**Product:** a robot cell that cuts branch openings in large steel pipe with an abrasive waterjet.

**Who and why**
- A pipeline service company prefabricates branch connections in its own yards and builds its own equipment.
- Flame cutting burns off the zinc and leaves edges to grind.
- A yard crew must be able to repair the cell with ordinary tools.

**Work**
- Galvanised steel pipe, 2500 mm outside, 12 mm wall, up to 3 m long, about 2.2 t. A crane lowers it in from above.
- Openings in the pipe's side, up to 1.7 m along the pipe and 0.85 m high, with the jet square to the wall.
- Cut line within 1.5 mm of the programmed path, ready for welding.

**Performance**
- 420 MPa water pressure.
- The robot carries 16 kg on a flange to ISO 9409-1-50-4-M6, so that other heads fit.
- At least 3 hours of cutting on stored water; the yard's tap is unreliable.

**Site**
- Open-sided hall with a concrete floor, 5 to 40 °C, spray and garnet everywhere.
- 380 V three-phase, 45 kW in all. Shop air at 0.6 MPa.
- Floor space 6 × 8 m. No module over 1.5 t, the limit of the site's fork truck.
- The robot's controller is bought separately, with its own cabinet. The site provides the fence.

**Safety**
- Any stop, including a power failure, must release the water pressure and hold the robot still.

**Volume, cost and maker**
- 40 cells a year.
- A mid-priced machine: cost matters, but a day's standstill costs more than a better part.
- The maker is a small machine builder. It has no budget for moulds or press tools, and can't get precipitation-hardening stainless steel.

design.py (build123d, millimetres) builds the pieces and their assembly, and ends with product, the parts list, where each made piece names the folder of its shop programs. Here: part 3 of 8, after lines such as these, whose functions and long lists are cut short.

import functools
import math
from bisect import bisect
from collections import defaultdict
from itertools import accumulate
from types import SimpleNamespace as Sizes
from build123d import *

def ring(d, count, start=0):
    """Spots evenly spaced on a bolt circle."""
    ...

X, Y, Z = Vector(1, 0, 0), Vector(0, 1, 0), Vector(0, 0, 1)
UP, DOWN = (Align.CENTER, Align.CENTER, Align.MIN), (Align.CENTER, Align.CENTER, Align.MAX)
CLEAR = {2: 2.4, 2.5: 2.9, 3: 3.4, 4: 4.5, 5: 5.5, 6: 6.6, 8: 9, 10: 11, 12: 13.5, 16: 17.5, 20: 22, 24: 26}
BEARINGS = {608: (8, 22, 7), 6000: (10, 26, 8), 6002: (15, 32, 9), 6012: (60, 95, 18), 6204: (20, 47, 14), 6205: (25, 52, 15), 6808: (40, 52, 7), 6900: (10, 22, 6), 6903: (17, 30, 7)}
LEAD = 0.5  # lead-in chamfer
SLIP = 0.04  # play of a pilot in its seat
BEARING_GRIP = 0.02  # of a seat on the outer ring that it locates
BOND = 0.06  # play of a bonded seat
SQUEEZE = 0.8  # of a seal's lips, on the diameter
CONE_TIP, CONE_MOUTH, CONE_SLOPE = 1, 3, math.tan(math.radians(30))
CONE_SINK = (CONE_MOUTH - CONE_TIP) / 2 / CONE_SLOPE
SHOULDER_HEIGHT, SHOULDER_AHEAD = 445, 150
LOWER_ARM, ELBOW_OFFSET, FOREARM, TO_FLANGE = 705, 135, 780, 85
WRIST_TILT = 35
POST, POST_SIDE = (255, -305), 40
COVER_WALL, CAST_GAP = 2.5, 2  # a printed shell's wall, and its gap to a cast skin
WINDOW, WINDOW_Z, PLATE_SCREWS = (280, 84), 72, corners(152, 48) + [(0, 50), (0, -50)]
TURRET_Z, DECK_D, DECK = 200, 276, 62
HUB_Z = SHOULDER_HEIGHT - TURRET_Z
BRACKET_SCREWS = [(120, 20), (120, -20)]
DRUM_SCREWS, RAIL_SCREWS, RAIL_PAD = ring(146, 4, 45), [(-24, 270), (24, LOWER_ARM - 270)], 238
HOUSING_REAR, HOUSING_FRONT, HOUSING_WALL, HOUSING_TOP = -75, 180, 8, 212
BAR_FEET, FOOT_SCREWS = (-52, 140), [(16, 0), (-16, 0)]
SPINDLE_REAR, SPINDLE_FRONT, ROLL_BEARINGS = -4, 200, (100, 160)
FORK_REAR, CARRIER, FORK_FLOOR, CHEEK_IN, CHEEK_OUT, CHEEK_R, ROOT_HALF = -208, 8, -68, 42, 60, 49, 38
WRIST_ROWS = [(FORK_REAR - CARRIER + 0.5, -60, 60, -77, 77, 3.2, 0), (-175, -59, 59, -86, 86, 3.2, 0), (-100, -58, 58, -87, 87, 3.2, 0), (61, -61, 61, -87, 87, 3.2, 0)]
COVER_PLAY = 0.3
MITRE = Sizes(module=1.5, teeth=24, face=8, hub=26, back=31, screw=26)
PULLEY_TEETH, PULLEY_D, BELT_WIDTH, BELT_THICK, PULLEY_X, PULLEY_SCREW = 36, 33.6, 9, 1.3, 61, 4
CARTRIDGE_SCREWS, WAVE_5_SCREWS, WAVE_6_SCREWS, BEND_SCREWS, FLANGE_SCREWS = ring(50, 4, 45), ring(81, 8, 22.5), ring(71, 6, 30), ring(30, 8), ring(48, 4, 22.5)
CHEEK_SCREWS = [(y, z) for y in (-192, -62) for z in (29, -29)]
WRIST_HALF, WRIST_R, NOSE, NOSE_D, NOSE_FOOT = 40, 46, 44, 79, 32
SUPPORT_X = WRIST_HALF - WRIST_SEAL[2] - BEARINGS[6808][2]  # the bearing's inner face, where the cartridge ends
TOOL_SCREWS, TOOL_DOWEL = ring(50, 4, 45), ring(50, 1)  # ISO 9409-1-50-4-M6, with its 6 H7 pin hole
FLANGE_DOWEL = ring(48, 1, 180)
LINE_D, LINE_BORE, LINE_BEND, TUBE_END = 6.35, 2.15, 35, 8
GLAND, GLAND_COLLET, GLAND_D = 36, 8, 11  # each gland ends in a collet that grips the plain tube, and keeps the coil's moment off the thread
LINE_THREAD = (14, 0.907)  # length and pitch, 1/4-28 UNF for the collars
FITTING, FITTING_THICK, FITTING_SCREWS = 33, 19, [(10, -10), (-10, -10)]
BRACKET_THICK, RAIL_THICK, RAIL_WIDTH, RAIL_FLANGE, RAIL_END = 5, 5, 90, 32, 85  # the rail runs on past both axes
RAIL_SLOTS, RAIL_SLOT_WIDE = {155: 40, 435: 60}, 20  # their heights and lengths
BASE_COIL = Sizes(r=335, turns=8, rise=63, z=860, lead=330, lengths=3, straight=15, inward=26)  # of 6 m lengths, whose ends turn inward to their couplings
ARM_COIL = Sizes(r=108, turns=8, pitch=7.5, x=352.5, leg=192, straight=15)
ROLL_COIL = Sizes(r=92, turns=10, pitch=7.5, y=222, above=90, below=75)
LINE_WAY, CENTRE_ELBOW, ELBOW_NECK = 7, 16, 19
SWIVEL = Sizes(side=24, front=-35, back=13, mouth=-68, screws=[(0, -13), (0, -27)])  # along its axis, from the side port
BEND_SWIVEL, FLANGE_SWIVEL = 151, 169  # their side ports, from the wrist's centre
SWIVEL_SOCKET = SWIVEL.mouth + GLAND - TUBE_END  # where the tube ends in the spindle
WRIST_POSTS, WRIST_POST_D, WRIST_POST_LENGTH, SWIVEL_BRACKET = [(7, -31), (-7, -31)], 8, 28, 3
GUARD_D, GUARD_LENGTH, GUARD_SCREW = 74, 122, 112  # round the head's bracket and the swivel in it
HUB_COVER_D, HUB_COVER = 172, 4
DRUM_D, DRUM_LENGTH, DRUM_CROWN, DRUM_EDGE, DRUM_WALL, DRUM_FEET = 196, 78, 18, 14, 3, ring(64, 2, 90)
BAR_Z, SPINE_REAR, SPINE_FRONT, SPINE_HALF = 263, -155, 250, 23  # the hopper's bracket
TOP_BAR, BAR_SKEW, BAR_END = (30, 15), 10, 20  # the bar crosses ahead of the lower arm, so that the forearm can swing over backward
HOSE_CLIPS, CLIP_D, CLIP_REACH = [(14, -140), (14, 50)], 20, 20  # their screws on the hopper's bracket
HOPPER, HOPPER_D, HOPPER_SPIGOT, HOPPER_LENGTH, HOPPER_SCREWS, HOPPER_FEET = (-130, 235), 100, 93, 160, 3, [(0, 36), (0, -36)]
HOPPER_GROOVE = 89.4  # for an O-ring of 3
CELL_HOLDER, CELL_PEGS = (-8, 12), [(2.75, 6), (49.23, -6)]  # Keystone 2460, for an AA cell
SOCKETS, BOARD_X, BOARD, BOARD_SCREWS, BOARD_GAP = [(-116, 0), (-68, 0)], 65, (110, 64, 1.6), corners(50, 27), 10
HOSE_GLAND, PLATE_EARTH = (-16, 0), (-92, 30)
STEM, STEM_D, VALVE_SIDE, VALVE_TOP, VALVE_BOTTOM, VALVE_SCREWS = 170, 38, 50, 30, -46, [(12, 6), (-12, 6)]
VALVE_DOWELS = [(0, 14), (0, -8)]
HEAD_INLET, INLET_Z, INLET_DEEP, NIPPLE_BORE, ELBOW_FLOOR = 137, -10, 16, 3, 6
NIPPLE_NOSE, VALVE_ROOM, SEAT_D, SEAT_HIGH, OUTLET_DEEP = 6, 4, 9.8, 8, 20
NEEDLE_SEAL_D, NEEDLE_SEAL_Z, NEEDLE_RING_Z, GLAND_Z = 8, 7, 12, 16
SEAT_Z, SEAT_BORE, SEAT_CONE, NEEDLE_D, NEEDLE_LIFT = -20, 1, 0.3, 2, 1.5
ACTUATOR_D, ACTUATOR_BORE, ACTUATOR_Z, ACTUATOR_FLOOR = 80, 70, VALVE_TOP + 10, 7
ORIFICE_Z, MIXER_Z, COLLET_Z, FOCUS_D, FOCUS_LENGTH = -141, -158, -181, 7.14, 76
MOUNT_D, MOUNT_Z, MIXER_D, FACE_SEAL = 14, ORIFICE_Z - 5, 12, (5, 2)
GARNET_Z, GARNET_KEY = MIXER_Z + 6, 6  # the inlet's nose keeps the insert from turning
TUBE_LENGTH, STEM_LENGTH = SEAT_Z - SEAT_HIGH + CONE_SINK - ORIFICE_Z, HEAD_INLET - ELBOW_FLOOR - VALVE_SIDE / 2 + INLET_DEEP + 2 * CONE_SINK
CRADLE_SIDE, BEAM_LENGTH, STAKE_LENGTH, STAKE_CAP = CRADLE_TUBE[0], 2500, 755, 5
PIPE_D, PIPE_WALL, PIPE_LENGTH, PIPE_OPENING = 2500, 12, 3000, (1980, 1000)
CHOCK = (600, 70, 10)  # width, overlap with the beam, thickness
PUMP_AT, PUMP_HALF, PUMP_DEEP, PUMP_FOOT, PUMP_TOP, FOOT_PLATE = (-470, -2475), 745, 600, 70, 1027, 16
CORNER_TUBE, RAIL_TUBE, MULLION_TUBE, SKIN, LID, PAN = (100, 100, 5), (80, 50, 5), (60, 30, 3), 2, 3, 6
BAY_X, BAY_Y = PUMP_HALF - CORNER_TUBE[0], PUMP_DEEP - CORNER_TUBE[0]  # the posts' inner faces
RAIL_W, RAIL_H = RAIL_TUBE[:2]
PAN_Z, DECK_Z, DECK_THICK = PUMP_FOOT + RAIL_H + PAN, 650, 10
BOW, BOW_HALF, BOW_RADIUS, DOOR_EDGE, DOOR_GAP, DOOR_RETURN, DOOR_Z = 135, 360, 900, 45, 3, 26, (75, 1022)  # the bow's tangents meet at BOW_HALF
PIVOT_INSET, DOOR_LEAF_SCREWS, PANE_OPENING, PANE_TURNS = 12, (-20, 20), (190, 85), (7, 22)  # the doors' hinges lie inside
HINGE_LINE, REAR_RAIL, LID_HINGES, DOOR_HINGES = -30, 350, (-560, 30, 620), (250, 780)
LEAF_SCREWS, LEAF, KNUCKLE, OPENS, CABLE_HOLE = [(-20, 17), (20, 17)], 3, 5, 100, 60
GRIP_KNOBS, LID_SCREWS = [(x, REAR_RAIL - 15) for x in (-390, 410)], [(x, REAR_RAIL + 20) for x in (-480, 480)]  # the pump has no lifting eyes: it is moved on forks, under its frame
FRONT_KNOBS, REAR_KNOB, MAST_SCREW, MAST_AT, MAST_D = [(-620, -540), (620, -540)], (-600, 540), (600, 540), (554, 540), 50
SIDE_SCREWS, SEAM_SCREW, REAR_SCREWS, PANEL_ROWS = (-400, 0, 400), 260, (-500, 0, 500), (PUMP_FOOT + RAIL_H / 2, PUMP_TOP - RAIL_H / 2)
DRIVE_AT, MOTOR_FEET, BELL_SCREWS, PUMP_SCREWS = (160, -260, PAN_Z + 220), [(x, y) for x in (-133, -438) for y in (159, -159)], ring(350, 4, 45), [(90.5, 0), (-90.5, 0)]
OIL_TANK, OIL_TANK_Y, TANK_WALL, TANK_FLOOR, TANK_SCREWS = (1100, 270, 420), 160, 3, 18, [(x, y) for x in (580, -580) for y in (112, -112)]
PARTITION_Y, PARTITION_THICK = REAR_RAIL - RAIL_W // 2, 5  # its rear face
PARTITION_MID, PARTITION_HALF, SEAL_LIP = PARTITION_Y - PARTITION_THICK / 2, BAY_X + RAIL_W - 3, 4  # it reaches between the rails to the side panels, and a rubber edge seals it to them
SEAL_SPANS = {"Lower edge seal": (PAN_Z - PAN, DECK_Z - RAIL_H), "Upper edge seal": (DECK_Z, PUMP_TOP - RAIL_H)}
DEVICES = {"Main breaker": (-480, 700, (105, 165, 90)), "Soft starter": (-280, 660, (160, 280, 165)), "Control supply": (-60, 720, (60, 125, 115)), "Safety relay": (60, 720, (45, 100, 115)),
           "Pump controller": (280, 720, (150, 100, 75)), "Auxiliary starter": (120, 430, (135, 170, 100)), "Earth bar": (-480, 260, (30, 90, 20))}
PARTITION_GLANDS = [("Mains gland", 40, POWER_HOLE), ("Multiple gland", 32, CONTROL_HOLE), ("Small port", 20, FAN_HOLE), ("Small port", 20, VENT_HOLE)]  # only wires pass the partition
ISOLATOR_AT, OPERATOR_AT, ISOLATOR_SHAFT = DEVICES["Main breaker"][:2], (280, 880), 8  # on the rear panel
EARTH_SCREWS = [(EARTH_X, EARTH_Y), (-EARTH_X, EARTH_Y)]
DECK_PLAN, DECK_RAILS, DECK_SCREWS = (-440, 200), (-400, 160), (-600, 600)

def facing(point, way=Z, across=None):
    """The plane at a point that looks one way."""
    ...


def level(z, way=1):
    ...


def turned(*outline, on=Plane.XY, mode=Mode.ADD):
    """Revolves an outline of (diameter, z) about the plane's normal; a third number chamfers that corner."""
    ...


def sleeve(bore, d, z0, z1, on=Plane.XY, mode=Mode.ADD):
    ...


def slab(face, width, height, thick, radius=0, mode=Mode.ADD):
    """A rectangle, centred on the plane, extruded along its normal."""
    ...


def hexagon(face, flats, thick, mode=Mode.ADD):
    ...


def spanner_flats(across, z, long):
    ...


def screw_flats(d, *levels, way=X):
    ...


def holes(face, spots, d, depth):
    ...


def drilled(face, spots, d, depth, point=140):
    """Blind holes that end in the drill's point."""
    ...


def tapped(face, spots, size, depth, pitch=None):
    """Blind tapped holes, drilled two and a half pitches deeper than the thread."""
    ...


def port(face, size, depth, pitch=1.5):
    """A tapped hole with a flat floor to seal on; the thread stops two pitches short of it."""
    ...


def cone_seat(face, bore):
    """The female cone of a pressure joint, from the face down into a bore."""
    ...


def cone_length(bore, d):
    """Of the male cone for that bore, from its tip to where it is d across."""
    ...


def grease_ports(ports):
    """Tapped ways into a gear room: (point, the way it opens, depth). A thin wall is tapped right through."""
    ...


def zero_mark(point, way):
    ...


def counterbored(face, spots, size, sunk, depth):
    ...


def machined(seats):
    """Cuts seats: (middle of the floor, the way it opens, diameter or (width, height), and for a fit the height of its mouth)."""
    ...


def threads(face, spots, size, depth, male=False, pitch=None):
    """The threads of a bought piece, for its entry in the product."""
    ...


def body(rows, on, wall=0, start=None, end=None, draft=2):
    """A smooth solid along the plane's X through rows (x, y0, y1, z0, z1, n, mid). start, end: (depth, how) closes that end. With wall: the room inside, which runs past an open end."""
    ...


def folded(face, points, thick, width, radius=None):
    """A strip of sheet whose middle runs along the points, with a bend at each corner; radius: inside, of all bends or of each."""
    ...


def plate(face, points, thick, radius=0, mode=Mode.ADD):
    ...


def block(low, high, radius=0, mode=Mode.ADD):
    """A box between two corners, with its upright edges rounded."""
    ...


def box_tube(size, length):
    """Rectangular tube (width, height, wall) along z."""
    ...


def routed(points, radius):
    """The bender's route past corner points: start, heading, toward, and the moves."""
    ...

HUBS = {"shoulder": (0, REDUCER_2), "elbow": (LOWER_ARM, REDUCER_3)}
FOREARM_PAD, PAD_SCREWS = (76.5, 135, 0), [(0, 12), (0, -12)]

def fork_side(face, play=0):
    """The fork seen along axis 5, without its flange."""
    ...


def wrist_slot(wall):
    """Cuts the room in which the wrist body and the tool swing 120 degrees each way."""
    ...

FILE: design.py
@functools.cache
def make_cheek_cover():
    """From the fork's middle plane outward."""
    nose = dict(end=(WRIST_ROWS[-1][0], "disc"), draft=0)
    with BuildPart() as room:
        add(body(WRIST_ROWS, Plane.XY, COVER_WALL, **nose))
        wrist_slot(3)
        holes(level(CHEEK_OUT + 40), CHEEK_SCREWS, 13, 40)
    with BuildPart() as cover:
        add(body(WRIST_ROWS, Plane.XY, **nose))
        add(room.part, mode=Mode.SUBTRACT)
        slab(level(COVER_PLAY, -1), 600, 200, 100, mode=Mode.SUBTRACT)
        wrist_slot(0)
        extrude(fork_side(Plane.XY, COVER_PLAY), CHEEK_OUT - 5, mode=Mode.SUBTRACT)
        counterbored(level(CHEEK_OUT + 40), CHEEK_SCREWS, 4, 32, 40)
    return cover.part


def make_swivel_cover():
    shell = make_cheek_cover()
    with BuildPart() as cover:
        add(shell)
        holes(level(CHEEK_OUT + 40), [(0, 0)], GLAND_D + 2 * COVER_PLAY, 30)
        holes(level(CHEEK_OUT + 40), WRIST_POSTS, WRIST_POST_D + 2 * COVER_PLAY, 30)
    return cover.part


WRIST_SEATS = {"bend pilot": ((WRIST_HALF - 2, 0, 0), (1, 0, 0), 50, 2), "support bearing seat": ((-SUPPORT_X, 0, 0), (-1, 0, 0), BEARINGS[6808][1] - BEARING_GRIP, WRIST_HALF - SUPPORT_X), "gear room": ((WRIST_HALF - 10, 0, 0), (-1, 0, 0), 46),
               "nose pilot": ((0, 0, NOSE - 9), (0, 0, 1), 56, 9), "mitre room": ((0, 0, 8), (0, 0, 1), 42)}
WRIST_GREASE = [((0, s * WRIST_R, 18 - 4 * s), Y * s, 27) for s in (1, -1)]  # into and out of the mitres' room


def make_wrist_body():
    with BuildPart() as wrist:
        with BuildSketch(facing((0, 0, 0), X)):
            Circle(WRIST_R)
            Rectangle(2 * WRIST_R, NOSE_FOOT, align=(Align.CENTER, Align.MIN))
            with Locations((0, NOSE_FOOT)):
                Rectangle(2 * WRIST_R, WRIST_R, align=(Align.CENTER, Align.MIN), mode=Mode.SUBTRACT)
        extrude(amount=WRIST_HALF, both=True)
        sleeve(0, NOSE_D, NOSE_FOOT, NOSE)
        machined(WRIST_SEATS)
        holes(facing((WRIST_HALF, 0, 0), X), BEND_SCREWS, CLEAR[5], 10)
        tapped(level(NOSE), WAVE_6_SCREWS, 4, 9)
        holes(facing((WRIST_HALF, 0, 0), X), [(0, 0)], CENTRE_ELBOW, 10)
        grease_ports(WRIST_GREASE)
        zero_mark((5 - WRIST_HALF, -WRIST_R, 0), -Y)
        zero_mark((0, WRIST_R, NOSE_FOOT - 5), Y)
    return wrist.part


def make_wave_5_case():
    with BuildPart() as case:
        turned((50.1, 42), (72 - SLIP, 42, LEAD), (72 - SLIP, 54), (90, 54), (90, CHEEK_OUT, LEAD), (10.1, CHEEK_OUT), (10.1, 55), (50.1, 55), (50.1, 51.05), (58.1, 51.05), (58.1, 45.95), (50.1, 45.95))
        holes(level(CHEEK_OUT), WAVE_5_SCREWS, CLEAR[4], 6)
        holes(level(CHEEK_OUT), WRIST_POSTS, 4, 16)
    return case.part


def make_wave_5_output():
    with BuildPart() as output:
        turned((0, WRIST_HALF - 2), (50 - SLIP, WRIST_HALF - 2, LEAD), (50 - SLIP, 46), (58, 46), (58, 51), (50, 51), (50, 54.5), (40.1, 54.5), (40.1, 48), (0, 48))
        holes(level(WRIST_HALF - 2, -1), BEND_SCREWS, 5, 9.5)
        holes(level(48), [(0, 0)], LINE_WAY, 48)
    return output.part


def make_wave_5_generator():
    with BuildPart() as generator:
        turned((LINE_WAY, 48.05), (40, 48.05), (40, 54.95), (10, 54.95), (10, PULLEY_X + 19, LEAD), (LINE_WAY, PULLEY_X + 19))
        screw_flats(10, PULLEY_X + PULLEY_SCREW)
    return generator.part


def make_wave_6_case():
    with BuildPart() as case:
        turned((10.1, NOSE - 8), (56 - SLIP, NOSE - 8, LEAD), (56 - SLIP, NOSE), (NOSE_D, NOSE), (NOSE_D, NOSE + 8, LEAD), (62, NOSE + 8), (62, 64), (46.1, 64), (46.1, 60.05), (54.1, 60.05), (54.1, 54.95), (46.1, 54.95), (46.1, 42), (10.1, 42))
        holes(level(NOSE + 8), WAVE_6_SCREWS, CLEAR[4], 8)
    return case.part


def make_wave_6_output():
    with BuildPart() as output:
        turned((38.1, 43), (46, 43), (46, 55), (54, 55), (54, 60), (46, 60), (46, 64.5), (60 - SLIP, 64.5), (60 - SLIP, 73, LEAD), (0, 73), (0, 52), (38.1, 52))
        holes(level(73), FLANGE_SCREWS, 4, 8.5)
        holes(level(73), FLANGE_DOWEL, 4 + SLIP, 6)
        holes(level(73), [(0, 0)], LINE_WAY, 73)
    return output.part


def make_wave_6_generator():
    with BuildPart() as generator:
        turned((LINE_WAY, ELBOW_NECK + 1), (10, ELBOW_NECK + 1, LEAD), (10, 42.05), (38, 42.05), (38, 51.95), (LINE_WAY, 51.95))
        screw_flats(10, MITRE.screw, way=-X)
    return generator.part


def make_tool_flange():
    with BuildPart() as flange:
        turned((0, 73), (60, 73), (60, 71, 0.3), (63, 71), (63, TO_FLANGE, LEAD), (31.5, TO_FLANGE, LEAD), (31.5, TO_FLANGE - 6), (0, TO_FLANGE - 6))
        counterbored(level(TO_FLANGE), FLANGE_SCREWS, 4, 6, 12)
        holes(level(TO_FLANGE), TOOL_SCREWS, 6, 12)
        holes(level(TO_FLANGE), TOOL_DOWEL, 6, 12)
        holes(level(TO_FLANGE), FLANGE_DOWEL, 4, 12)
        holes(level(TO_FLANGE), [(0, 0)], LINE_WAY, 12)
        zero_mark((0, 31.5, TO_FLANGE - 6), Y)
    return flange.part


# Pressure line

HOOK_REACH = math.hypot(ARM_COIL.r + LINE_BEND, ARM_COIL.straight)  # from an arm coil's middle to that of the bend in its leg
SWING = math.degrees(math.asin(LINE_BEND / HOOK_REACH) + math.asin(ARM_COIL.straight / HOOK_REACH))  # from the leg to the first turn
ARM_WINDING = 360 * ARM_COIL.turns + 180 - 2 * SWING
BASE_WINDING = (360 * BASE_COIL.turns - 2 * BASE_COIL.inward * (BASE_COIL.lengths - 1)) / BASE_COIL.lengths
COIL_OUTER = ARM_COIL.x + ARM_COIL.pitch * ARM_WINDING / 360
FLANGE_AXES = Plane((0, FOREARM, ELBOW_OFFSET), X, Y.rotate(Axis.X, -WRIST_TILT))  # at the wrist's centre, from the elbow
HEAD_AT = FLANGE_AXES.offset(TO_FLANGE + STEM).origin + Y * VALVE_SIDE / 2
HEAD_PORT = -Y  # the head slides onto its dowels and onto the tube's last leg in one move

# Each fitting in the frame of its link: its middle, the way of one port, and that of the other, or a way across where the two are in line
AT_POST = (Vector(BASE_COIL.r, -BASE_COIL.lead, BASE_COIL.z), X, Y)
AT_TURRET = (Vector(COIL_OUTER, SHOULDER_AHEAD, HUB_Z - ARM_COIL.leg), -X, Z)
AT_RAIL = [(Vector(ARM_COIL.x, 0, z), Z, Y) for z in (ARM_COIL.leg, LOWER_ARM - ARM_COIL.leg)]
AT_BAR = (Vector(COIL_OUTER, 0, ARM_COIL.leg), Y, -Z)
AT_NOSE = (Vector(ROLL_COIL.r, ROLL_COIL.y, ELBOW_OFFSET + ROLL_COIL.above), -Y, -Z)
AT_FOREARM = (Vector(ROLL_COIL.r, ROLL_COIL.y + ROLL_COIL.turns * ROLL_COIL.pitch, ELBOW_OFFSET - ROLL_COIL.below), X, Z)


def base_coupling(k):
    """Where length k of the base coil begins, on a chord inside the ring. The coupling lies flat, and passes over the rests."""
    c, angle = BASE_COIL, math.radians(BASE_COIL.inward)
    out = X.rotate(Axis.Z, k * (BASE_WINDING + 2 * c.inward) - c.inward)
    return out * ((c.r - LINE_BEND) * math.cos(angle) + c.straight * math.sin(angle) + LINE_BEND) + Z * (c.z + c.rise * k / c.lengths), Z.cross(out), out


def base_coil_route(k):
    """Length k, counted from the post up to the turret."""
    c, angle = BASE_COIL, math.radians(BASE_COIL.inward)
    chord = [("feed", c.straight), ("bend", c.inward, LINE_BEND), ("feed", (c.r - LINE_BEND) * math.sin(angle) - c.straight * math.cos(angle) - TUBE_END)]
    outlet = [("feed", SHOULDER_AHEAD - LINE_BEND), ("turn", 180), ("bend", 90, LINE_BEND), ("feed", COIL_OUTER - c.r - LINE_BEND - TUBE_END)]
    start, heading = base_coupling(k)[:2] if k else (AT_POST[0], Y)
    winding = ("coil", BASE_WINDING, c.r, c.rise / c.lengths * 360 / BASE_WINDING)
    return start + heading * TUBE_END, heading, Z.cross(heading), [*(chord[::-1] if k else [("feed", c.lead - TUBE_END)]), winding, *(chord if k < c.lengths - 1 else outlet)]


def arm_coil_route():
    c = ARM_COIL
    leg = [("feed", c.leg - TUBE_END - math.sqrt(HOOK_REACH ** 2 - LINE_BEND ** 2)), ("bend", 90 - SWING, LINE_BEND), ("feed", c.straight), ("turn", 180)]
    return X * (c.leg - TUBE_END), -X, Y, [*leg, ("coil", ARM_WINDING, c.r, c.pitch), *leg[::-1]]


def top_tube_route():
    start, end = AT_BAR[0], AT_NOSE[0]
    return routed([start + Y * TUBE_END, start + Y * 85, end - Y * 80, end - Y * TUBE_END], LINE_BEND)


def roll_coil_route():
    c = ROLL_COIL
    return AT_NOSE[0] - Z * TUBE_END, -Z, -X, [("feed", c.above - TUBE_END), ("coil", 360 * c.turns, c.r, c.pitch), ("feed", c.below - TUBE_END)]


def forearm_tube_route():
    start, end, beside = AT_FOREARM[0], FLANGE_AXES.origin + X * BEND_SWIVEL, WRIST_ROWS[-1][4] + 10
    return routed([start + X * TUBE_END, start + X * 100, (beside, start.Y + 160, end.Z), (beside, end.Y - 160, end.Z), end - Y * 70, end - Y * TUBE_END], LINE_BEND)


def axle_tube_route(swivel):
    """From the elbow at the wrist's centre to a swivel."""
    return Z * TUBE_END, Z, X, [("feed", swivel + SWIVEL_SOCKET - TUBE_END)]


def head_tube_route():
    start, end = FLANGE_AXES.offset(FLANGE_SWIVEL).origin, HEAD_AT + (HEAD_INLET, 0, INLET_Z)
    return routed([start + X * TUBE_END, start + X * 80, end + HEAD_PORT * 80, end + HEAD_PORT * TUBE_END], LINE_BEND)


def fitting_plane(point, first, second):
    return Plane(point, first, first.cross(second))


def fitting_holes(fitting):
    holes(fitting_plane(*fitting).offset(20), FITTING_SCREWS, 5, 40)


def gland(way):
    hexagon(facing(way * FITTING / 2, way), 16, GLAND - GLAND_COLLET - FITTING / 2)
    sleeve(0, GLAND_D, GLAND - GLAND_COLLET, GLAND, facing((0, 0, 0), way))
    turned((0, -1.2), (2.4, -1.2), (2.4, TUBE_END), (LINE_D, TUBE_END), (LINE_D, GLAND), (0, GLAND), on=facing((0, 0, 0), way), mode=Mode.SUBTRACT)


def collars(*ways):
    return [t for way in ways for t in threads(facing(way * (TUBE_END + LINE_THREAD[0]), way), [(0, 0)], LINE_D, LINE_THREAD[0], pitch=LINE_THREAD[1])]


def make_fitting(second):
    with BuildPart() as fitting:
        Box(FITTING, FITTING, FITTING_THICK)
        gland(X)
        gland(second)
        holes(level(FITTING_THICK / 2), FITTING_SCREWS, CLEAR[5], FITTING_THICK)
    return fitting.part


SWIVEL_SIDES = [facing(Y * way * SWIVEL.side / 2, Y * way, X * -way) for way in (1, -1)]


def make_swivel_body():
    """The spindle looks toward -z and the side port toward +x; seal and thrust bearing lie inside."""
    s = SWIVEL
    with BuildPart() as case:
        slab(level(s.front), s.side, s.side, s.back - s.front, 2)
        sleeve(0, 14, s.side / 2, FITTING / 2, facing((0, 0, 0), X))
        gland(X)
        turned((0, s.front), (6.06, s.front), (6.06, -23.05), (12.1, -23.05), (12.1, -16.95), (6.06, -16.95), (6.06, -4), (3, -4), (3, 2), (0, 2), mode=Mode.SUBTRACT)
        for face in SWIVEL_SIDES:
            holes(face, s.screws, 4, 7)
    return case.part

def make_swivel_spindle():
    s = SWIVEL
    with BuildPart() as spindle:
        turned((0, s.mouth), (GLAND_D, s.mouth, LEAD), (GLAND_D, s.mouth + 20), (20, s.mouth + 20), (20, s.front - 1), (6, s.front - 1), (6, -23), (12, -23), (12, -17), (6, -17), (6, -4.5), (0, -4.5))
        hexagon(level(s.mouth + GLAND_COLLET), 16, 11)
        turned((0, s.mouth), (LINE_D, s.mouth), (LINE_D, SWIVEL_SOCKET), (2.4, SWIVEL_SOCKET), (2.4, 0), (0, 0), mode=Mode.SUBTRACT)
        for face in radial(20, s.front - 7, 6):  # for a tommy bar
            holes(face, [(0, 0)], 4, 4)
    return spindle.part


def make_centre_elbow():
    """Its shank lies along axis 5, and its neck along axis 6."""
    half = CENTRE_ELBOW / 2
    with BuildPart() as elbow:
        Box(CENTRE_ELBOW, CENTRE_ELBOW + 2, CENTRE_ELBOW + 2)
        turned((0, half), (CENTRE_ELBOW - BOND, half), (CENTRE_ELBOW - BOND, WRIST_HALF - 2, LEAD), (0, WRIST_HALF - 2), on=facing((0, 0, 0), X))
        sleeve(0, 9.4, half, ELBOW_NECK)
        for way, bore in ((X, 2), (Z, 2.4)):
            turned((0, -2), (bore, -2), (bore, TUBE_END), (LINE_D, TUBE_END), (LINE_D, WRIST_HALF), (0, WRIST_HALF), on=facing((0, 0, 0), way), mode=Mode.SUBTRACT)
    return elbow.part


def riser_route():
    return Z * (ARM_COIL.leg + TUBE_END), Z, X, [("feed", LOWER_ARM - 2 * (ARM_COIL.leg + TUBE_END))]


POST_TOP = BASE_COIL.z - FITTING_THICK / 2 - 6


def make_post_arm():
    with BuildPart() as arm:
        block((POST[0] - 24, -BASE_COIL.lead - 24, POST_TOP), (BASE_COIL.r + 24, POST[1] + 24, POST_TOP + 6), 8)
        fitting_holes(AT_POST)
    return arm.part


def make_turret_bracket():
    t, (x, y, z) = BRACKET_THICK, AT_TURRET[0] - Y * FITTING_THICK / 2
    with BuildPart() as bracket:
        plate(level(DECK), [(100, -38), (150, -38), (x + 25, y - 60), (x + 25, y - 2 * t), (x - 45, y - 2 * t), (x - 45, y - 14), (150, 38), (100, 38)], t)
        folded(facing((x - 45, 0, 0), X), [(y - 14, DECK + t / 2), (y - t / 2, DECK + t / 2), (y - t / 2, z - 24)], t, 70)
        holes(level(DECK + t), BRACKET_SCREWS, CLEAR[8], t)
        fitting_holes(AT_TURRET)
    return bracket.part


RAIL_FACE = ARM_COIL.x - FITTING_THICK / 2


def make_rail():
    x, y = RAIL_FACE - RAIL_THICK / 2, (RAIL_WIDTH - RAIL_THICK) / 2
    with BuildPart() as rail:
        folded(level(-RAIL_END), [(RAIL_FACE - RAIL_FLANGE, -y), (x, -y), (x, y), (RAIL_FACE - RAIL_FLANGE, y)], RAIL_THICK, LOWER_ARM + 2 * RAIL_END)
        holes(facing(X * RAIL_FACE, X), RAIL_SCREWS, CLEAR[8], RAIL_THICK)
        for z, _ in HUBS.values():
            holes(facing((RAIL_FACE, 0, z), X), DRUM_FEET, 5, RAIL_THICK)
        with BuildSketch(facing(X * RAIL_FACE, X)) as slots:
            for z, long in RAIL_SLOTS.items():
                with Locations((0, z)):
                    SlotOverall(long, RAIL_SLOT_WIDE, rotation=90)
        extrude(slots.sketch, -RAIL_THICK, mode=Mode.SUBTRACT)
        for fitting in AT_RAIL:
            fitting_holes(fitting)
    return rail.part


def make_standoff():
    with BuildPart() as standoff:
        sleeve(10, 20, 0, RAIL_FACE - RAIL_THICK - RAIL_PAD)
    return standoff.part


def make_hub_cover():
    with BuildPart() as cover:
        Cylinder(HUB_COVER_D / 2, HUB_COVER, align=UP)
        holes(level(HUB_COVER), DRUM_SCREWS, CLEAR[5], HUB_COVER)
    return cover.part


def make_drum():
    """It stands on the rail inside a coil, and keeps the turns on the axis."""
    with BuildPart() as drum:
        for wall, mode in ((0, Mode.ADD), (DRUM_WALL, Mode.SUBTRACT)):
            r, top = DRUM_D / 2 - wall, DRUM_LENGTH + DRUM_CROWN - wall
            with BuildSketch(Plane.XZ) as half:
                with BuildLine():
                    Polyline((0, top), (0, wall), (r, wall), (r, top - DRUM_CROWN))
                    TangentArc((0, top), (r, top - DRUM_CROWN), tangent=(1, 0))
                make_face()
                fillet(half.vertices().group_by(Axis.X)[-1], DRUM_EDGE - wall)
            revolve(axis=Axis.Z, mode=mode)
        with Locations(DRUM_FEET):
            Cylinder(9, 6, align=UP)
        counterbored(level(DRUM_LENGTH + DRUM_CROWN), DRUM_FEET, 5, DRUM_LENGTH + DRUM_CROWN - 6, DRUM_LENGTH + DRUM_CROWN)
        holes(level(DRUM_WALL), [(0, 0)], 40, DRUM_WALL)  # lets the powder out
    return drum.part


def make_bar_foot():
    with BuildPart() as foot:
        slab(level(0), 60, 30, BAR_Z - HOUSING_TOP)
        holes(level(BAR_Z - HOUSING_TOP), FOOT_SCREWS, CLEAR[6], BAR_Z - HOUSING_TOP)
    return foot.part


def make_hopper_bracket():
    t, r, w, (hx, hy), fork = BRACKET_THICK, 1.5 * BRACKET_THICK, SPINE_HALF, HOPPER, BAR_FEET[1]
    x, y, z = AT_NOSE[0] + X * FITTING_THICK / 2
    tab = 2 * (SPINE_FRONT - y)
    with BuildPart() as bracket:
        plate(level(BAR_Z), [(-w, SPINE_REAR), (w, SPINE_REAR), (w, fork - 30), (x - 25, SPINE_FRONT - tab), (x - r, SPINE_FRONT - tab), (x - r, SPINE_FRONT), (x - 45, SPINE_FRONT),
                             (0, fork + 35), (hx + 16, hy + 20), (hx - 16, hy - 20), (-w, fork - 30)], t)
        sleeve(0, HOPPER_D, 0, t, facing((*HOPPER, BAR_Z)))
        folded(facing((0, SPINE_FRONT, 0), -Y), [(x - 12, BAR_Z + t / 2), (x + t / 2, BAR_Z + t / 2), (x + t / 2, z - 8)], t, tab, r)
        for foot in BAR_FEET:
            holes(facing((0, foot, BAR_Z + t)), FOOT_SCREWS, CLEAR[6], t)
        holes(facing((*HOPPER, BAR_Z + t)), HOPPER_FEET, CLEAR[5], t)
        holes(facing((*HOPPER, BAR_Z + t)), [(0, 0)], 44, t)
        holes(level(BAR_Z + t), HOSE_CLIPS, 5, t)
        fitting_holes(AT_NOSE)
    return bracket.part


BAR_PLANE = facing((0, BAR_FEET[1], BAR_Z + BRACKET_THICK), Z, X.rotate(Axis.Z, -BAR_SKEW))
BAR_REACH = (COIL_OUTER + (FITTING_THICK + BAR_END) / 2) / math.cos(math.radians(BAR_SKEW))  # to the middle of its end block
BAR_TIP, BAR_END_SCREWS = BAR_PLANE.from_local_coords((BAR_REACH, 0)), [(0, 7), (0, -7)]


def make_top_bar():
    """Along x from the middle of its foot."""
    (wide, thick), across = TOP_BAR, X.rotate(Axis.Z, BAR_SKEW)
    with BuildPart() as bar:
        block((-30, -wide / 2, 0), (round(BAR_REACH) + 12, wide / 2, thick))
        holes(facing((0, 0, thick), Z, across), FOOT_SCREWS, CLEAR[6], thick)
        holes(facing((BAR_REACH, 0, thick), Z, across), BAR_END_SCREWS, CLEAR[5], thick)
    return bar.part


def make_bar_end():
    (_, y, top), face = BAR_TIP, facing(X * (COIL_OUTER + FITTING_THICK / 2), X)
    with BuildPart() as end:
        plate(face, [(-40, top), (-40, ARM_COIL.leg - 25), (20, ARM_COIL.leg - 25), (y + 17, top - 25), (y + 17, top)], BAR_END, 4)
        tapped(facing(BAR_TIP), BAR_END_SCREWS, 5, 12)
        holes(fitting_plane(*AT_BAR), FITTING_SCREWS, 5, 40)
    return end.part


def make_forearm_bracket():
    t, (x, y, z), pad = BRACKET_THICK, AT_FOREARM[0] + Y * FITTING_THICK / 2, Vector(FOREARM_PAD) + (0, SPINDLE_FRONT, ELBOW_OFFSET)
    with BuildPart() as bracket:
        folded(level(pad.Z - 24), [(pad.X + t / 2, pad.Y + 14), (pad.X + t / 2, y + t / 2), (x + 22, y + t / 2)], t, 48)
        plate(facing(Y * (y + t), -Y), [(x, pad.Z - 24), (x, z + 25), (x - 20, z), (x - 20, z - 20), (x + 22, z - 20), (x + 22, pad.Z - 24)], t)
        holes(facing(pad + X * t, X), PAD_SCREWS, CLEAR[6], t)
        fitting_holes(AT_FOREARM)
    return bracket.part


def make_wrist_post():
    with BuildPart() as post:
        sleeve(WRIST_POST_D - 3, WRIST_POST_D, 0, WRIST_POST_LENGTH)
    return post.part


def make_swivel_bracket():
    """From the wrist's centre; it holds the swivel of axis 5 on the axis."""
    t, x, z = SWIVEL_BRACKET, CHEEK_OUT + WRIST_POST_LENGTH, -SWIVEL.side / 2
    with BuildPart() as bracket:
        folded(facing(Y * 14, -Y), [(x + t / 2, WRIST_POSTS[0][1] - 8), (x + t / 2, z - t / 2), (BEND_SWIVEL - 4, z - t / 2)], t, 28)
        holes(facing(X * (x + t), X), WRIST_POSTS, CLEAR[4], t)
        holes(facing((BEND_SWIVEL, 0, z), Z, -Y), SWIVEL.screws, CLEAR[4], t)
    return bracket.part


def make_hose_clip():
    """About its screw; the hoses run along y."""
    eye = facing((-CLIP_REACH, 0, CLIP_D / 2 + 3), Y)
    with BuildPart() as clip:
        block((-CLIP_REACH - 4, -7.5, 0), (8, 7.5, 2))
        sleeve(CLIP_D, CLIP_D + 5, -7.5, 7.5, eye)
        holes(level(2), [(0, 0)], CLEAR[5], 2)
    return clip.part


# Metering hopper

def radial(d, z, count, start=0):
    """Planes round a cylinder, each looking outward."""
    return [facing((x, y, z), Vector(x, y).normalized(), Z) for x, y in ring(d, count, start)]


def make_hopper_base():
    with BuildPart() as base:
        turned((20, 0), (HOPPER_D, 0, 1), (HOPPER_D, 14), (HOPPER_SPIGOT, 14), (HOPPER_SPIGOT, 32), (HOPPER_GROOVE, 32), (HOPPER_GROOVE, 36), (HOPPER_SPIGOT, 36), (HOPPER_SPIGOT, 44, 1), (76, 44), (20, 14))
        tapped(level(0, -1), HOPPER_FEET, 5, 10)
        for face in radial(HOPPER_SPIGOT, 22, HOPPER_SCREWS):
            tapped(face, [(0, 0)], 4, 7)
    return base.part


def make_hopper_tube():
    with BuildPart() as tube:
        sleeve(HOPPER_D - 6, HOPPER_D, 0, HOPPER_LENGTH)
        for face in radial(HOPPER_D, 8, HOPPER_SCREWS) + radial(HOPPER_D, HOPPER_LENGTH - 8, HOPPER_SCREWS):
            holes(face, [(0, 0)], CLEAR[4], 5)
    return tube.part


def make_hopper_cap():
    with BuildPart() as cap:
        turned((20, -16), (HOPPER_SPIGOT, -16, 1), (HOPPER_SPIGOT, 0), (HOPPER_D, 0), (HOPPER_D, 8, 3), (20, 8))
        for face in radial(HOPPER_SPIGOT, -8, HOPPER_SCREWS):
            tapped(face, [(0, 0)], 4, 7)
        holes(level(8), [(0, 30)], 6, 24)  # lets the conveying air out
    return cap.part


def make_hopper_inlet():
    with BuildPart() as inlet:
        turned((10, -14), (20, -14, 1), (20, 0), (44, 0), (44, 34, 4), (30, 34), (30, 52, 3), (10, 52))
        sleeve(4.2, 12, 20, 34, facing((0, 0, 17), -X))  # the lead's gland
    return inlet.part


def make_metering_valve():
    with BuildPart() as valve:
        turned((8, -12), (20, -12, 1), (20, 0), (40, 0), (40, 78, 3), (26, 78), (26, 108, 3), (10, 108), (10, 126), (5, 126), (5, 60), (8, 60))
    return valve.part


# Plug plate

def make_plug_plate():
    with BuildPart() as cover:
        slab(level(0), 330, 116, 4, 10)
        holes(level(4), PLATE_SCREWS, CLEAR[5], 4)
        holes(level(4), [*SOCKETS, HOSE_GLAND], 32.5, 4)
        holes(level(4), [PLATE_EARTH], 6, 4)
        holes(facing((BOARD_X, 0, 4)), BOARD_SCREWS, 3, 4)
    return cover.part


def make_encoder_board():
    with BuildPart() as board:
        slab(level(0), *BOARD)
        holes(level(BOARD[2]), BOARD_SCREWS, 3.2, BOARD[2])
        holes(facing((*CELL_HOLDER, BOARD[2])), CELL_PEGS, 2.64, BOARD[2])
    return board.part


def make_board_post():
    with BuildPart() as post:
        hexagon(level(0), 5.5, BOARD_GAP)
        sleeve(0, 3, -4, 0)
        holes(level(BOARD_GAP), [(0, 0)], 3, 7)
    return post.part


# Cutting head

STEM_END = Plane((0, 0, STEM), -X, Z.rotate(Axis.X, WRIST_TILT))
STEM_SIDE = facing((0, -STEM_D / 2, FLANGE_SWIVEL - TO_FLANGE), -Y)  # beside the swivel's port
SWIVEL_POCKET, POCKET_PLAY, POCKET_R, SWIVEL_SUNK = (12, 103), 0.2, 5.5, 4  # along the stem


def make_head_bracket():
    with BuildPart() as bracket:
        turned((0, -5), (31.5 - SLIP, -5, LEAD), (31.5 - SLIP, 0), (63, 0), (63, 10, LEAD), (STEM_D, 10), (STEM_D, STEM + 15), (0, STEM + 15))
        split(bisect_by=STEM_END, keep=Keep.BOTTOM)
        holes(level(10), TOOL_SCREWS, CLEAR[6], 10)
        tapped(STEM_END, VALVE_SCREWS, 6, 17)
        holes(level(10), TOOL_DOWEL, 6, 10)
        drilled(STEM_END, VALVE_DOWELS, 4, 9)
        slab(facing((-SWIVEL.side / 2, POCKET_PLAY / 2, sum(SWIVEL_POCKET) / 2), X), SWIVEL.side + POCKET_PLAY, SWIVEL_POCKET[1] - SWIVEL_POCKET[0], STEM_D, POCKET_R, Mode.SUBTRACT)
        holes(level(SWIVEL_POCKET[0]), [(0, 0)], LINE_WAY, 20)
        counterbored(STEM_SIDE, SWIVEL.screws, 4, SWIVEL_SUNK, 10)
        tapped(facing((0, -STEM_D / 2, GUARD_SCREW), -Y), [(0, 0)], 4, 10)
    return bracket.part


def make_swivel_guard():
    """It keeps the spent garnet off the swivel and the flange's screws, and slides on past the head's tube."""
    bore, port = STEM_D + COVER_PLAY, FLANGE_SWIVEL - TO_FLANGE
    with BuildPart() as guard:
        turned((64, 0, LEAD), (GUARD_D - 4, 0), (GUARD_D, 20), (GUARD_D, GUARD_LENGTH), (bore, GUARD_LENGTH), (bore, GUARD_SCREW - 7, LEAD), (GUARD_D - 6, GUARD_SCREW - 7, 4), (GUARD_D - 6, 20), (64, 10))
        fillet(guard.edges().group_by(Axis.Z)[-1].sort_by(SortBy.RADIUS)[-1], 15)
        with BuildSketch(facing(X * STEM_D / 2, X)):
            SlotCenterToCenter(2 * port, GLAND_D + 2, rotation=90)
        extrude(amount=GUARD_D / 2, mode=Mode.SUBTRACT)
        counterbored(facing((0, -GUARD_D / 2, GUARD_SCREW), -Y), [(0, 0)], 4, (GUARD_D - STEM_D) / 2 - 4, GUARD_D / 2)
    return guard.part


SEAT_FLOOR, INLET_FLOOR = level(SEAT_Z - CONE_SINK, -1), facing((VALVE_SIDE / 2 - INLET_DEEP, 0, INLET_Z), X)


def make_valve_body():
    half, floor = VALVE_SIDE / 2, SEAT_FLOOR.origin.Z
    with BuildPart() as valve:
        slab(level(VALVE_BOTTOM), VALVE_SIDE, VALVE_SIDE, VALVE_TOP - VALVE_BOTTOM)
        turned((0, VALVE_BOTTOM), (10, VALVE_BOTTOM), (10, floor), (VALVE_ROOM, floor), (VALVE_ROOM, NEEDLE_SEAL_Z), (NEEDLE_SEAL_D, NEEDLE_SEAL_Z), (NEEDLE_SEAL_D, VALVE_TOP), (0, VALVE_TOP), mode=Mode.SUBTRACT)
        port(level(VALVE_TOP), 16, VALVE_TOP - GLAND_Z)
        port(level(VALVE_BOTTOM, -1), 16, OUTLET_DEEP)
        cone_seat(SEAT_FLOOR, VALVE_ROOM)
        port(INLET_FLOOR.offset(INLET_DEEP), 14, INLET_DEEP)
        holes(INLET_FLOOR, [(0, 0)], NIPPLE_BORE, half - INLET_DEEP)
        cone_seat(INLET_FLOOR, NIPPLE_BORE)
        holes(facing((0, half, 0), Y, -X), VALVE_SCREWS, CLEAR[6], VALVE_SIDE)
        holes(facing((0, half, 0), Y, -X), [(0, GLAND_Z + 1.5), (0, VALVE_BOTTOM + OUTLET_DEEP - 1.5), (INLET_DEEP - half - 1.5, INLET_Z)], 2, half - 4)  # a weep hole from the foot of each thread
        drilled(facing((0, -half, 0), -Y), VALVE_DOWELS, 4 + SLIP, 7)
    return valve.part


def make_valve_seat(stock=0):
    """Its male cone lies in the valve body, and the delivery tube in its female one; stock: what the grinder takes off the top and the male cone."""
    bottom, tip = SEAT_Z - SEAT_HIGH, VALVE_ROOM + CONE_TIP
    with BuildPart() as seat:
        turned((SEAT_BORE, bottom), (SEAT_D, bottom, 0.3), (SEAT_D, SEAT_Z + stock - cone_length(VALVE_ROOM, SEAT_D)), (tip, SEAT_Z + stock), (SEAT_BORE, SEAT_Z + stock, SEAT_CONE + stock))
        cone_seat(level(bottom, -1), NIPPLE_BORE)
    return seat.part


def make_needle():
    """Its 90 degree point lies in the seat's cone, and the water bears on the rest of the point."""
    apex = SEAT_Z - SEAT_CONE - SEAT_BORE / 2
    with BuildPart() as needle:
        turned((0, apex + 0.3), (0.6, apex + 0.3), (NEEDLE_D, apex + NEEDLE_D / 2), (NEEDLE_D, VALVE_TOP + 4), (0, VALVE_TOP + 4))
    return needle.part


def make_needle_seal():
    with BuildPart() as seal:
        turned((NEEDLE_D - SQUEEZE / 2, NEEDLE_SEAL_Z), (NEEDLE_SEAL_D + SQUEEZE, NEEDLE_SEAL_Z), (NEEDLE_SEAL_D, NEEDLE_RING_Z), (NEEDLE_D, NEEDLE_RING_Z))
    return seal.part


def make_needle_ring():
    with BuildPart() as backup:
        sleeve(NEEDLE_D + SLIP, NEEDLE_SEAL_D - SLIP, NEEDLE_RING_Z, GLAND_Z)
    return backup.part


def make_needle_gland():
    """Its nose seats on the port's floor, behind the ring; the actuator screws onto its top."""
    z, top, bore = ACTUATOR_Z, ACTUATOR_Z + ACTUATOR_FLOOR, NEEDLE_D + 0.2
    with BuildPart() as nut:
        turned((bore, GLAND_Z), (12, GLAND_Z), (12, GLAND_Z + 5.5), (16, GLAND_Z + 5.5, LEAD), (16, VALVE_TOP - 1), (13.6, VALVE_TOP - 1), (13.6, VALVE_TOP + 2), (30, VALVE_TOP + 2), (30, z),
               (18.4, z), (18.4, z + 1.5), (20, z + 1.5), (20, top, LEAD), (8.5, top), (8.5, GLAND_Z + 7.5), (bore, GLAND_Z + 7.5))
        spanner_flats(27, z - 4, 8)
        holes(facing((15, 0, z - 4), X), [(0, 0)], 2, 15)  # what passes the seal weeps out here, and stays out of the actuator
    return nut.part


def make_actuator():
    z, bore = ACTUATOR_Z, ACTUATOR_BORE + 0.1
    floor, top = z + ACTUATOR_FLOOR + 3, z + 23 + NEEDLE_LIFT
    with BuildPart() as case:
        turned((20, z), (ACTUATOR_D, z, 3), (ACTUATOR_D, z + 36, 5), (0, z + 36), (0, top), (bore, top), (bore, floor), (8.1, floor), (8.1, floor - 2), (20, floor - 2))
    return case.part


def make_actuator_piston():
    z = ACTUATOR_Z
    with BuildPart() as piston:
        turned((NEEDLE_D - 0.02, 24), (8, 24), (8, z + 11), (ACTUATOR_BORE, z + 11), (ACTUATOR_BORE, z + 23), (0, z + 23), (0, VALVE_TOP + 4), (NEEDLE_D - 0.02, VALVE_TOP + 4))
    return piston.part


def nipple(thread, d, length, long, coned):
    """A tube with flats and a thread at each end. Its far end is a cone; its near end is one too, or flat."""
    tip, nose = NIPPLE_BORE + CONE_TIP, thread - 4
    shank = [(nose, NIPPLE_NOSE), (thread, NIPPLE_NOSE, LEAD), (thread, long + 2), (thread - 2.4, long + 2), (thread - 2.4, long + 5), (d, long + 5)]
    cone = [(NIPPLE_BORE, 0), (tip, 0), (9, cone_length(NIPPLE_BORE, 9)), (9, NIPPLE_NOSE), *shank[1:]]
    turned(*(cone if coned else [(NIPPLE_BORE, 0), (nose, 0), *shank]), *((p[0], length - p[1], *p[2:]) for p in cone[::-1]))
    spanner_flats(d - 2, length / 2, 14)


def make_delivery_tube():
    with BuildPart() as tube:
        nipple(16, 19, TUBE_LENGTH, 20, False)
        holes(level(0, -1), [(0, 0)], *FACE_SEAL)
    return tube.part


def make_face_seal():
    d, deep = FACE_SEAL
    with BuildPart() as seal:
        sleeve(NIPPLE_BORE + 0.2, d, ORIFICE_Z - 0.3, ORIFICE_Z + deep)
    return seal.part


def make_inlet_stem():
    with BuildPart() as stem:
        nipple(14, 19, STEM_LENGTH, 17, True)
    return stem.part


def make_head_elbow():
    mouth = ELBOW_FLOOR + INLET_DEEP
    with BuildPart() as elbow:
        Box(FITTING, FITTING, FITTING_THICK + 3)
        gland(X)
        hexagon(facing(Y * FITTING / 2, Y), 22, mouth - FITTING / 2)
        turned((0, 0), (2.4, 0), (2.4, ELBOW_FLOOR), (14, ELBOW_FLOOR), (14, mouth), (0, mouth), on=facing((0, 0, 0), Y), mode=Mode.SUBTRACT)
        cone_seat(facing(Y * ELBOW_FLOOR, Y), NIPPLE_BORE)
    return elbow.part


def make_head_body():
    top, bottom = ORIFICE_Z + 21, COLLET_Z - 13
    with BuildPart() as head:
        turned((MIXER_D, top), (24, top), (34, top - 8), (34, MIXER_Z - 6), (28, MIXER_Z - 6), (28, bottom + 8), (22, bottom), (12, bottom), (12, COLLET_Z), (8.5, MIXER_Z - 6),
               (7.2, MIXER_Z - 6), (7.2, MIXER_Z), (MIXER_D, MIXER_Z))
        spanner_flats(32, ORIFICE_Z + 7, 10)
        holes(level(top), [(0, 0)], MOUNT_D + 0.5, top - MOUNT_Z)
        port(level(top), 16, 21)
        port(level(bottom, -1), 16, 13)
        for face in radial(34, ORIFICE_Z - 3, 3):
            holes(face, [(0, 0)], 3, 11)
        holes(facing((-17, 0, ORIFICE_Z + 0.5), -X), [(0, 0)], 2, 11)  # the face seal's weep hole
        holes(facing((-17, 0, GARNET_Z), -X), [(0, 0)], 8, 13)
    return head.part


def make_orifice():
    with BuildPart() as mount:
        turned((0.35, ORIFICE_Z), (MOUNT_D, ORIFICE_Z), (MOUNT_D, MOUNT_Z), (1.5, MOUNT_Z), (1.5, ORIFICE_Z - 1), (0.35, ORIFICE_Z - 1))
    return mount.part


def make_mixer():
    d, top, side = MIXER_D - SLIP, MOUNT_Z - 0.1, facing((-MIXER_D / 2, 0, GARNET_Z), -X)
    with BuildPart() as insert:
        turned((5, MIXER_Z), (d, MIXER_Z, 0.3), (d, top, 0.3), (1.5, top), (1.5, ORIFICE_Z - 7), (5, ORIFICE_Z - 8))
        holes(side, [(0, 0)], 4, 6)
        holes(side, [(0, 0)], GARNET_KEY + 0.2, 1.7)
    return insert.part


def make_focusing_tube():
    with BuildPart() as tube:
        turned((4, MIXER_Z), (FOCUS_D, MIXER_Z), (FOCUS_D, MIXER_Z - FOCUS_LENGTH + 8), (3, MIXER_Z - FOCUS_LENGTH), (1.02, MIXER_Z - FOCUS_LENGTH), (1.02, MIXER_Z - 6))
    return tube.part


def make_collet():
    with BuildPart() as collet:
        turned((FOCUS_D - 0.02, COLLET_Z - 3), (12, COLLET_Z - 3), (12, COLLET_Z), (10.25, (COLLET_Z + MIXER_Z - 6) / 2), (FOCUS_D - 0.02, (COLLET_Z + MIXER_Z - 6) / 2))
        slab(facing((5, 0, COLLET_Z - 3)), 10, 0.8, 20, mode=Mode.SUBTRACT)
    return collet.part


def make_nozzle_nut():
    with BuildPart() as nut:
        turned((7.5, COLLET_Z - 3), (16, COLLET_Z - 3, 1), (16, COLLET_Z - 12), (13.6, COLLET_Z - 12), (13.6, COLLET_Z - 15), (24, COLLET_Z - 15, LEAD), (24, COLLET_Z - 22, LEAD), (7.5, COLLET_Z - 22))
    return nut.part


def make_garnet_inlet():
    with BuildPart() as inlet:
        turned((4, -12.5), (GARNET_KEY, -12.5), (GARNET_KEY, -10.5), (8, -10.5, LEAD), (8, 0), (12, 0), (12, 8), (8, 8), (8, 22, 1), (4, 22))
    return inlet.part


def make_splash_guard():
    tip = MIXER_Z - FOCUS_LENGTH
    with BuildPart() as guard:
        turned((FOCUS_D - SQUEEZE, tip + 24), (16, tip + 24), (20, tip + 16), (70, tip + 7), (70, tip + 4), (FOCUS_D - SQUEEZE, tip + 14))
    return guard.part


# Cradle

def make_mitred(size, length):
    """One side of a mitred frame, along z from its end; the frame's inside lies toward -x."""
    with BuildPart() as tube:
        box_tube(size, length)
        for z, way in ((size[0] / 2, -1), (length - size[0] / 2, 1)):
            split(bisect_by=Plane((0, 0, z), Y, (-1, 0, way)), keep=Keep.BOTTOM)
    return tube.part


def make_stake_cap():
    with BuildPart() as cap:
        slab(level(0), CRADLE_SIDE, CRADLE_SIDE, STAKE_CAP, 10)
    return cap.part


def make_chock():
    width, overlap, thick = CHOCK
    with BuildPart() as chock:
        slab(level(0), width, 2 * overlap, thick, 5)
        holes(level(thick), [(0, PIPE_D / 2)], PIPE_D, thick)
    return chock.part


def make_pipe():
    with BuildPart() as pipe:
        sleeve(PIPE_D - 2 * PIPE_WALL, PIPE_D, -PIPE_LENGTH / 2, PIPE_LENGTH / 2, facing((0, 0, 0), X, Z))
        with BuildSketch(facing((0, 0, 0), -Y)):
            Ellipse(PIPE_OPENING[0] / 2, PIPE_OPENING[1] / 2)
        extrude(amount=PIPE_D, mode=Mode.SUBTRACT)
    return pipe.part


# Pump cabinet

def make_corner_post():
    """Along z from its foot; the door's hinges screw to the face toward -y, which looks into the cabinet."""
    with BuildPart() as post:
        box_tube(CORNER_TUBE, PUMP_TOP - PUMP_FOOT)
        for z in DOOR_HINGES:
            holes(facing((0, -50, z - PUMP_FOOT), -Y), [(0, a) for a in DOOR_LEAF_SCREWS], 5, CORNER_TUBE[2])
    return post.part


def make_foot_plate():
    with BuildPart() as foot:
        slab(level(-FOOT_PLATE), *CORNER_TUBE[:2], FOOT_PLATE, 6)
        holes(level(0), [(0, 0)], 16, FOOT_PLATE)
    return foot.part


def make_levelling_foot(size, d, high):
    with BuildPart() as foot:
        turned((0, 0), (d, 0), (d, 6), (2 * size, 16), (size, 16), (size, high, 0.6), (0, high))
    return foot.part


def make_rail_tube(length, side=(), top=()):
    """Along z from its end, +y up, with M5 holes in the wall toward +x; top: sizes and spots of the holes in the top wall."""
    with BuildPart() as rail:
        box_tube(RAIL_TUBE, length)
        holes(facing((RAIL_W / 2, 0, length / 2), X, Z), [(z, 0) for z in side], 5, RAIL_TUBE[2])
        for size, spots in top:
            holes(facing((0, RAIL_H / 2, length / 2), Y, Z), spots, size, RAIL_TUBE[2])
    return rail.part


def make_side_rail():
    return make_rail_tube(2 * BAY_Y, (*SIDE_SCREWS, SEAM_SCREW))


def make_long_rail():
    return make_rail_tube(2 * BAY_X, REAR_SCREWS, [(5, [(x, 0) for x in DECK_SCREWS])])


def make_lid_rail():
    """One bears the hinges, one the rear edge of the service lid, and one the front lid, with room for its knobs' nuts."""
    hinges = [(d, [(x + a, way * b) for x in LID_HINGES for a, b in LEAF_SCREWS]) for d, way in ((5, 1), (12, -1))]
    return make_rail_tube(2 * BAY_X, top=[*hinges, (12, [(x, 0) for x, _ in FRONT_KNOBS]), (5, [(x, y - REAR_RAIL) for x, y in GRIP_KNOBS + LID_SCREWS])])


def make_cable_bush():
    with BuildPart() as bush:
        turned((CABLE_HOLE - 6, -10, 1), (CABLE_HOLE + SQUEEZE, -10, 1), (CABLE_HOLE + SQUEEZE, 0), (CABLE_HOLE + 10, 0), (CABLE_HOLE + 10, 3, 1), (CABLE_HOLE - 6, 3, 2))
    return bush.part


def bow(inset, back):
    """The plan of the cabinet's front, from a line across it."""
    y = -PUMP_DEEP + inset
    return [(-BAY_X + DOOR_EDGE, back), (-BAY_X + DOOR_EDGE, y), (-BOW_HALF, y - BOW), (BOW_HALF, y - BOW), (BAY_X - DOOR_EDGE, y), (BAY_X - DOOR_EDGE, back)]


def bowed_plate(face, points, thick, radius=0):
    """A plate whose front follows the doors."""
    with BuildSketch(face) as outline:
        Polygon(*points, align=None)
        knees = lambda: [v for v in outline.vertices() if math.isclose(abs(v.X), BOW_HALF)]
        if radius:
            fillet([v for v in outline.vertices() if v not in knees()], radius)
        fillet(knees(), BOW_RADIUS)
    extrude(outline.sketch, thick, face.z_dir)


def make_floor_pan():
    x, y = BAY_X - 2, BAY_Y - 2
    with BuildPart() as pan:
        bowed_plate(level(PAN_Z - PAN), [*bow(28, -y)[:-1], (BAY_X - DOOR_EDGE, -y), (x + 60, -y), (x + 60, y), (x, y), (x, y + 70), (-x, y + 70), (-x, y), (-x - 60, y), (-x - 60, -y)], PAN)
        holes(facing((0, OIL_TANK_Y, PAN_Z)), TANK_SCREWS, 6, PAN)
        holes(level(PAN_Z), EARTH_SCREWS, 6, PAN)
    return pan.part


def make_motor_beam():
    with BuildPart() as beam:
        block((-500, -40, 0), (-70, 40, 20))
        holes(level(20), [(x, 0) for x, y in MOTOR_FEET if y > 0], 16, 20)
    return beam.part


def device_screws(size):
    return [(0, size[1] / 2 + 8), (0, -size[1] / 2 - 8)]


def make_partition():
    (floor, under), (over, top) = SEAL_SPANS.values()
    pan, play = BAY_X + 59, 0.2
    half = [(pan, PAN_Z), (pan, floor), (PARTITION_HALF, floor), (PARTITION_HALF, under - play), (BAY_X, under - play), (BAY_X, over + play), (PARTITION_HALF, over + play), (PARTITION_HALF, top - play),
            (BAY_X, top - play), (BAY_X, PUMP_TOP - 10)]
    with BuildPart() as sheet:
        face = facing((0, PARTITION_Y, 0), Y, -X)
        plate(face, half + [(-x, z) for x, z in half[::-1]], -PARTITION_THICK)
        holes(face, [(x + a, z + b) for x, z, size in DEVICES.values() for a, b in device_screws(size)], 5, PARTITION_THICK)
        for _, size, (x, z) in PARTITION_GLANDS:
            holes(face, [(-x, z)], size + 0.5, PARTITION_THICK)
    return sheet.part

def make_edge_seal(z0, z1):
    """A U profile on the partition's edge, which lies at x = 0."""
    with BuildPart() as seal:
        block((-10, -5.5, z0), (SEAL_LIP, 5.5, z1), 1.5)
        block((-10, -PARTITION_THICK / 2, z0), (0, PARTITION_THICK / 2, z1), mode=Mode.SUBTRACT)
    return seal.part


def make_device(size):
    """Switchgear with its two fixing lugs, terminals and front."""
    w, h, deep = size
    with BuildPart() as device:
        slab(level(0), w, h, 0.7 * deep, 3)
        slab(level(0), w, 0.55 * h, deep, 3)
        slab(level(0), 20, h + 30, 4, 3)
        holes(level(4), device_screws(size), CLEAR[5], 4)
    return device.part


def make_breaker():
    size = DEVICES["Main breaker"][2]
    with BuildPart() as breaker:
        add(make_device(size))
        slab(level(size[2], -1), ISOLATOR_SHAFT + 0.4, ISOLATOR_SHAFT + 0.4, 16, mode=Mode.SUBTRACT)
    return breaker.part
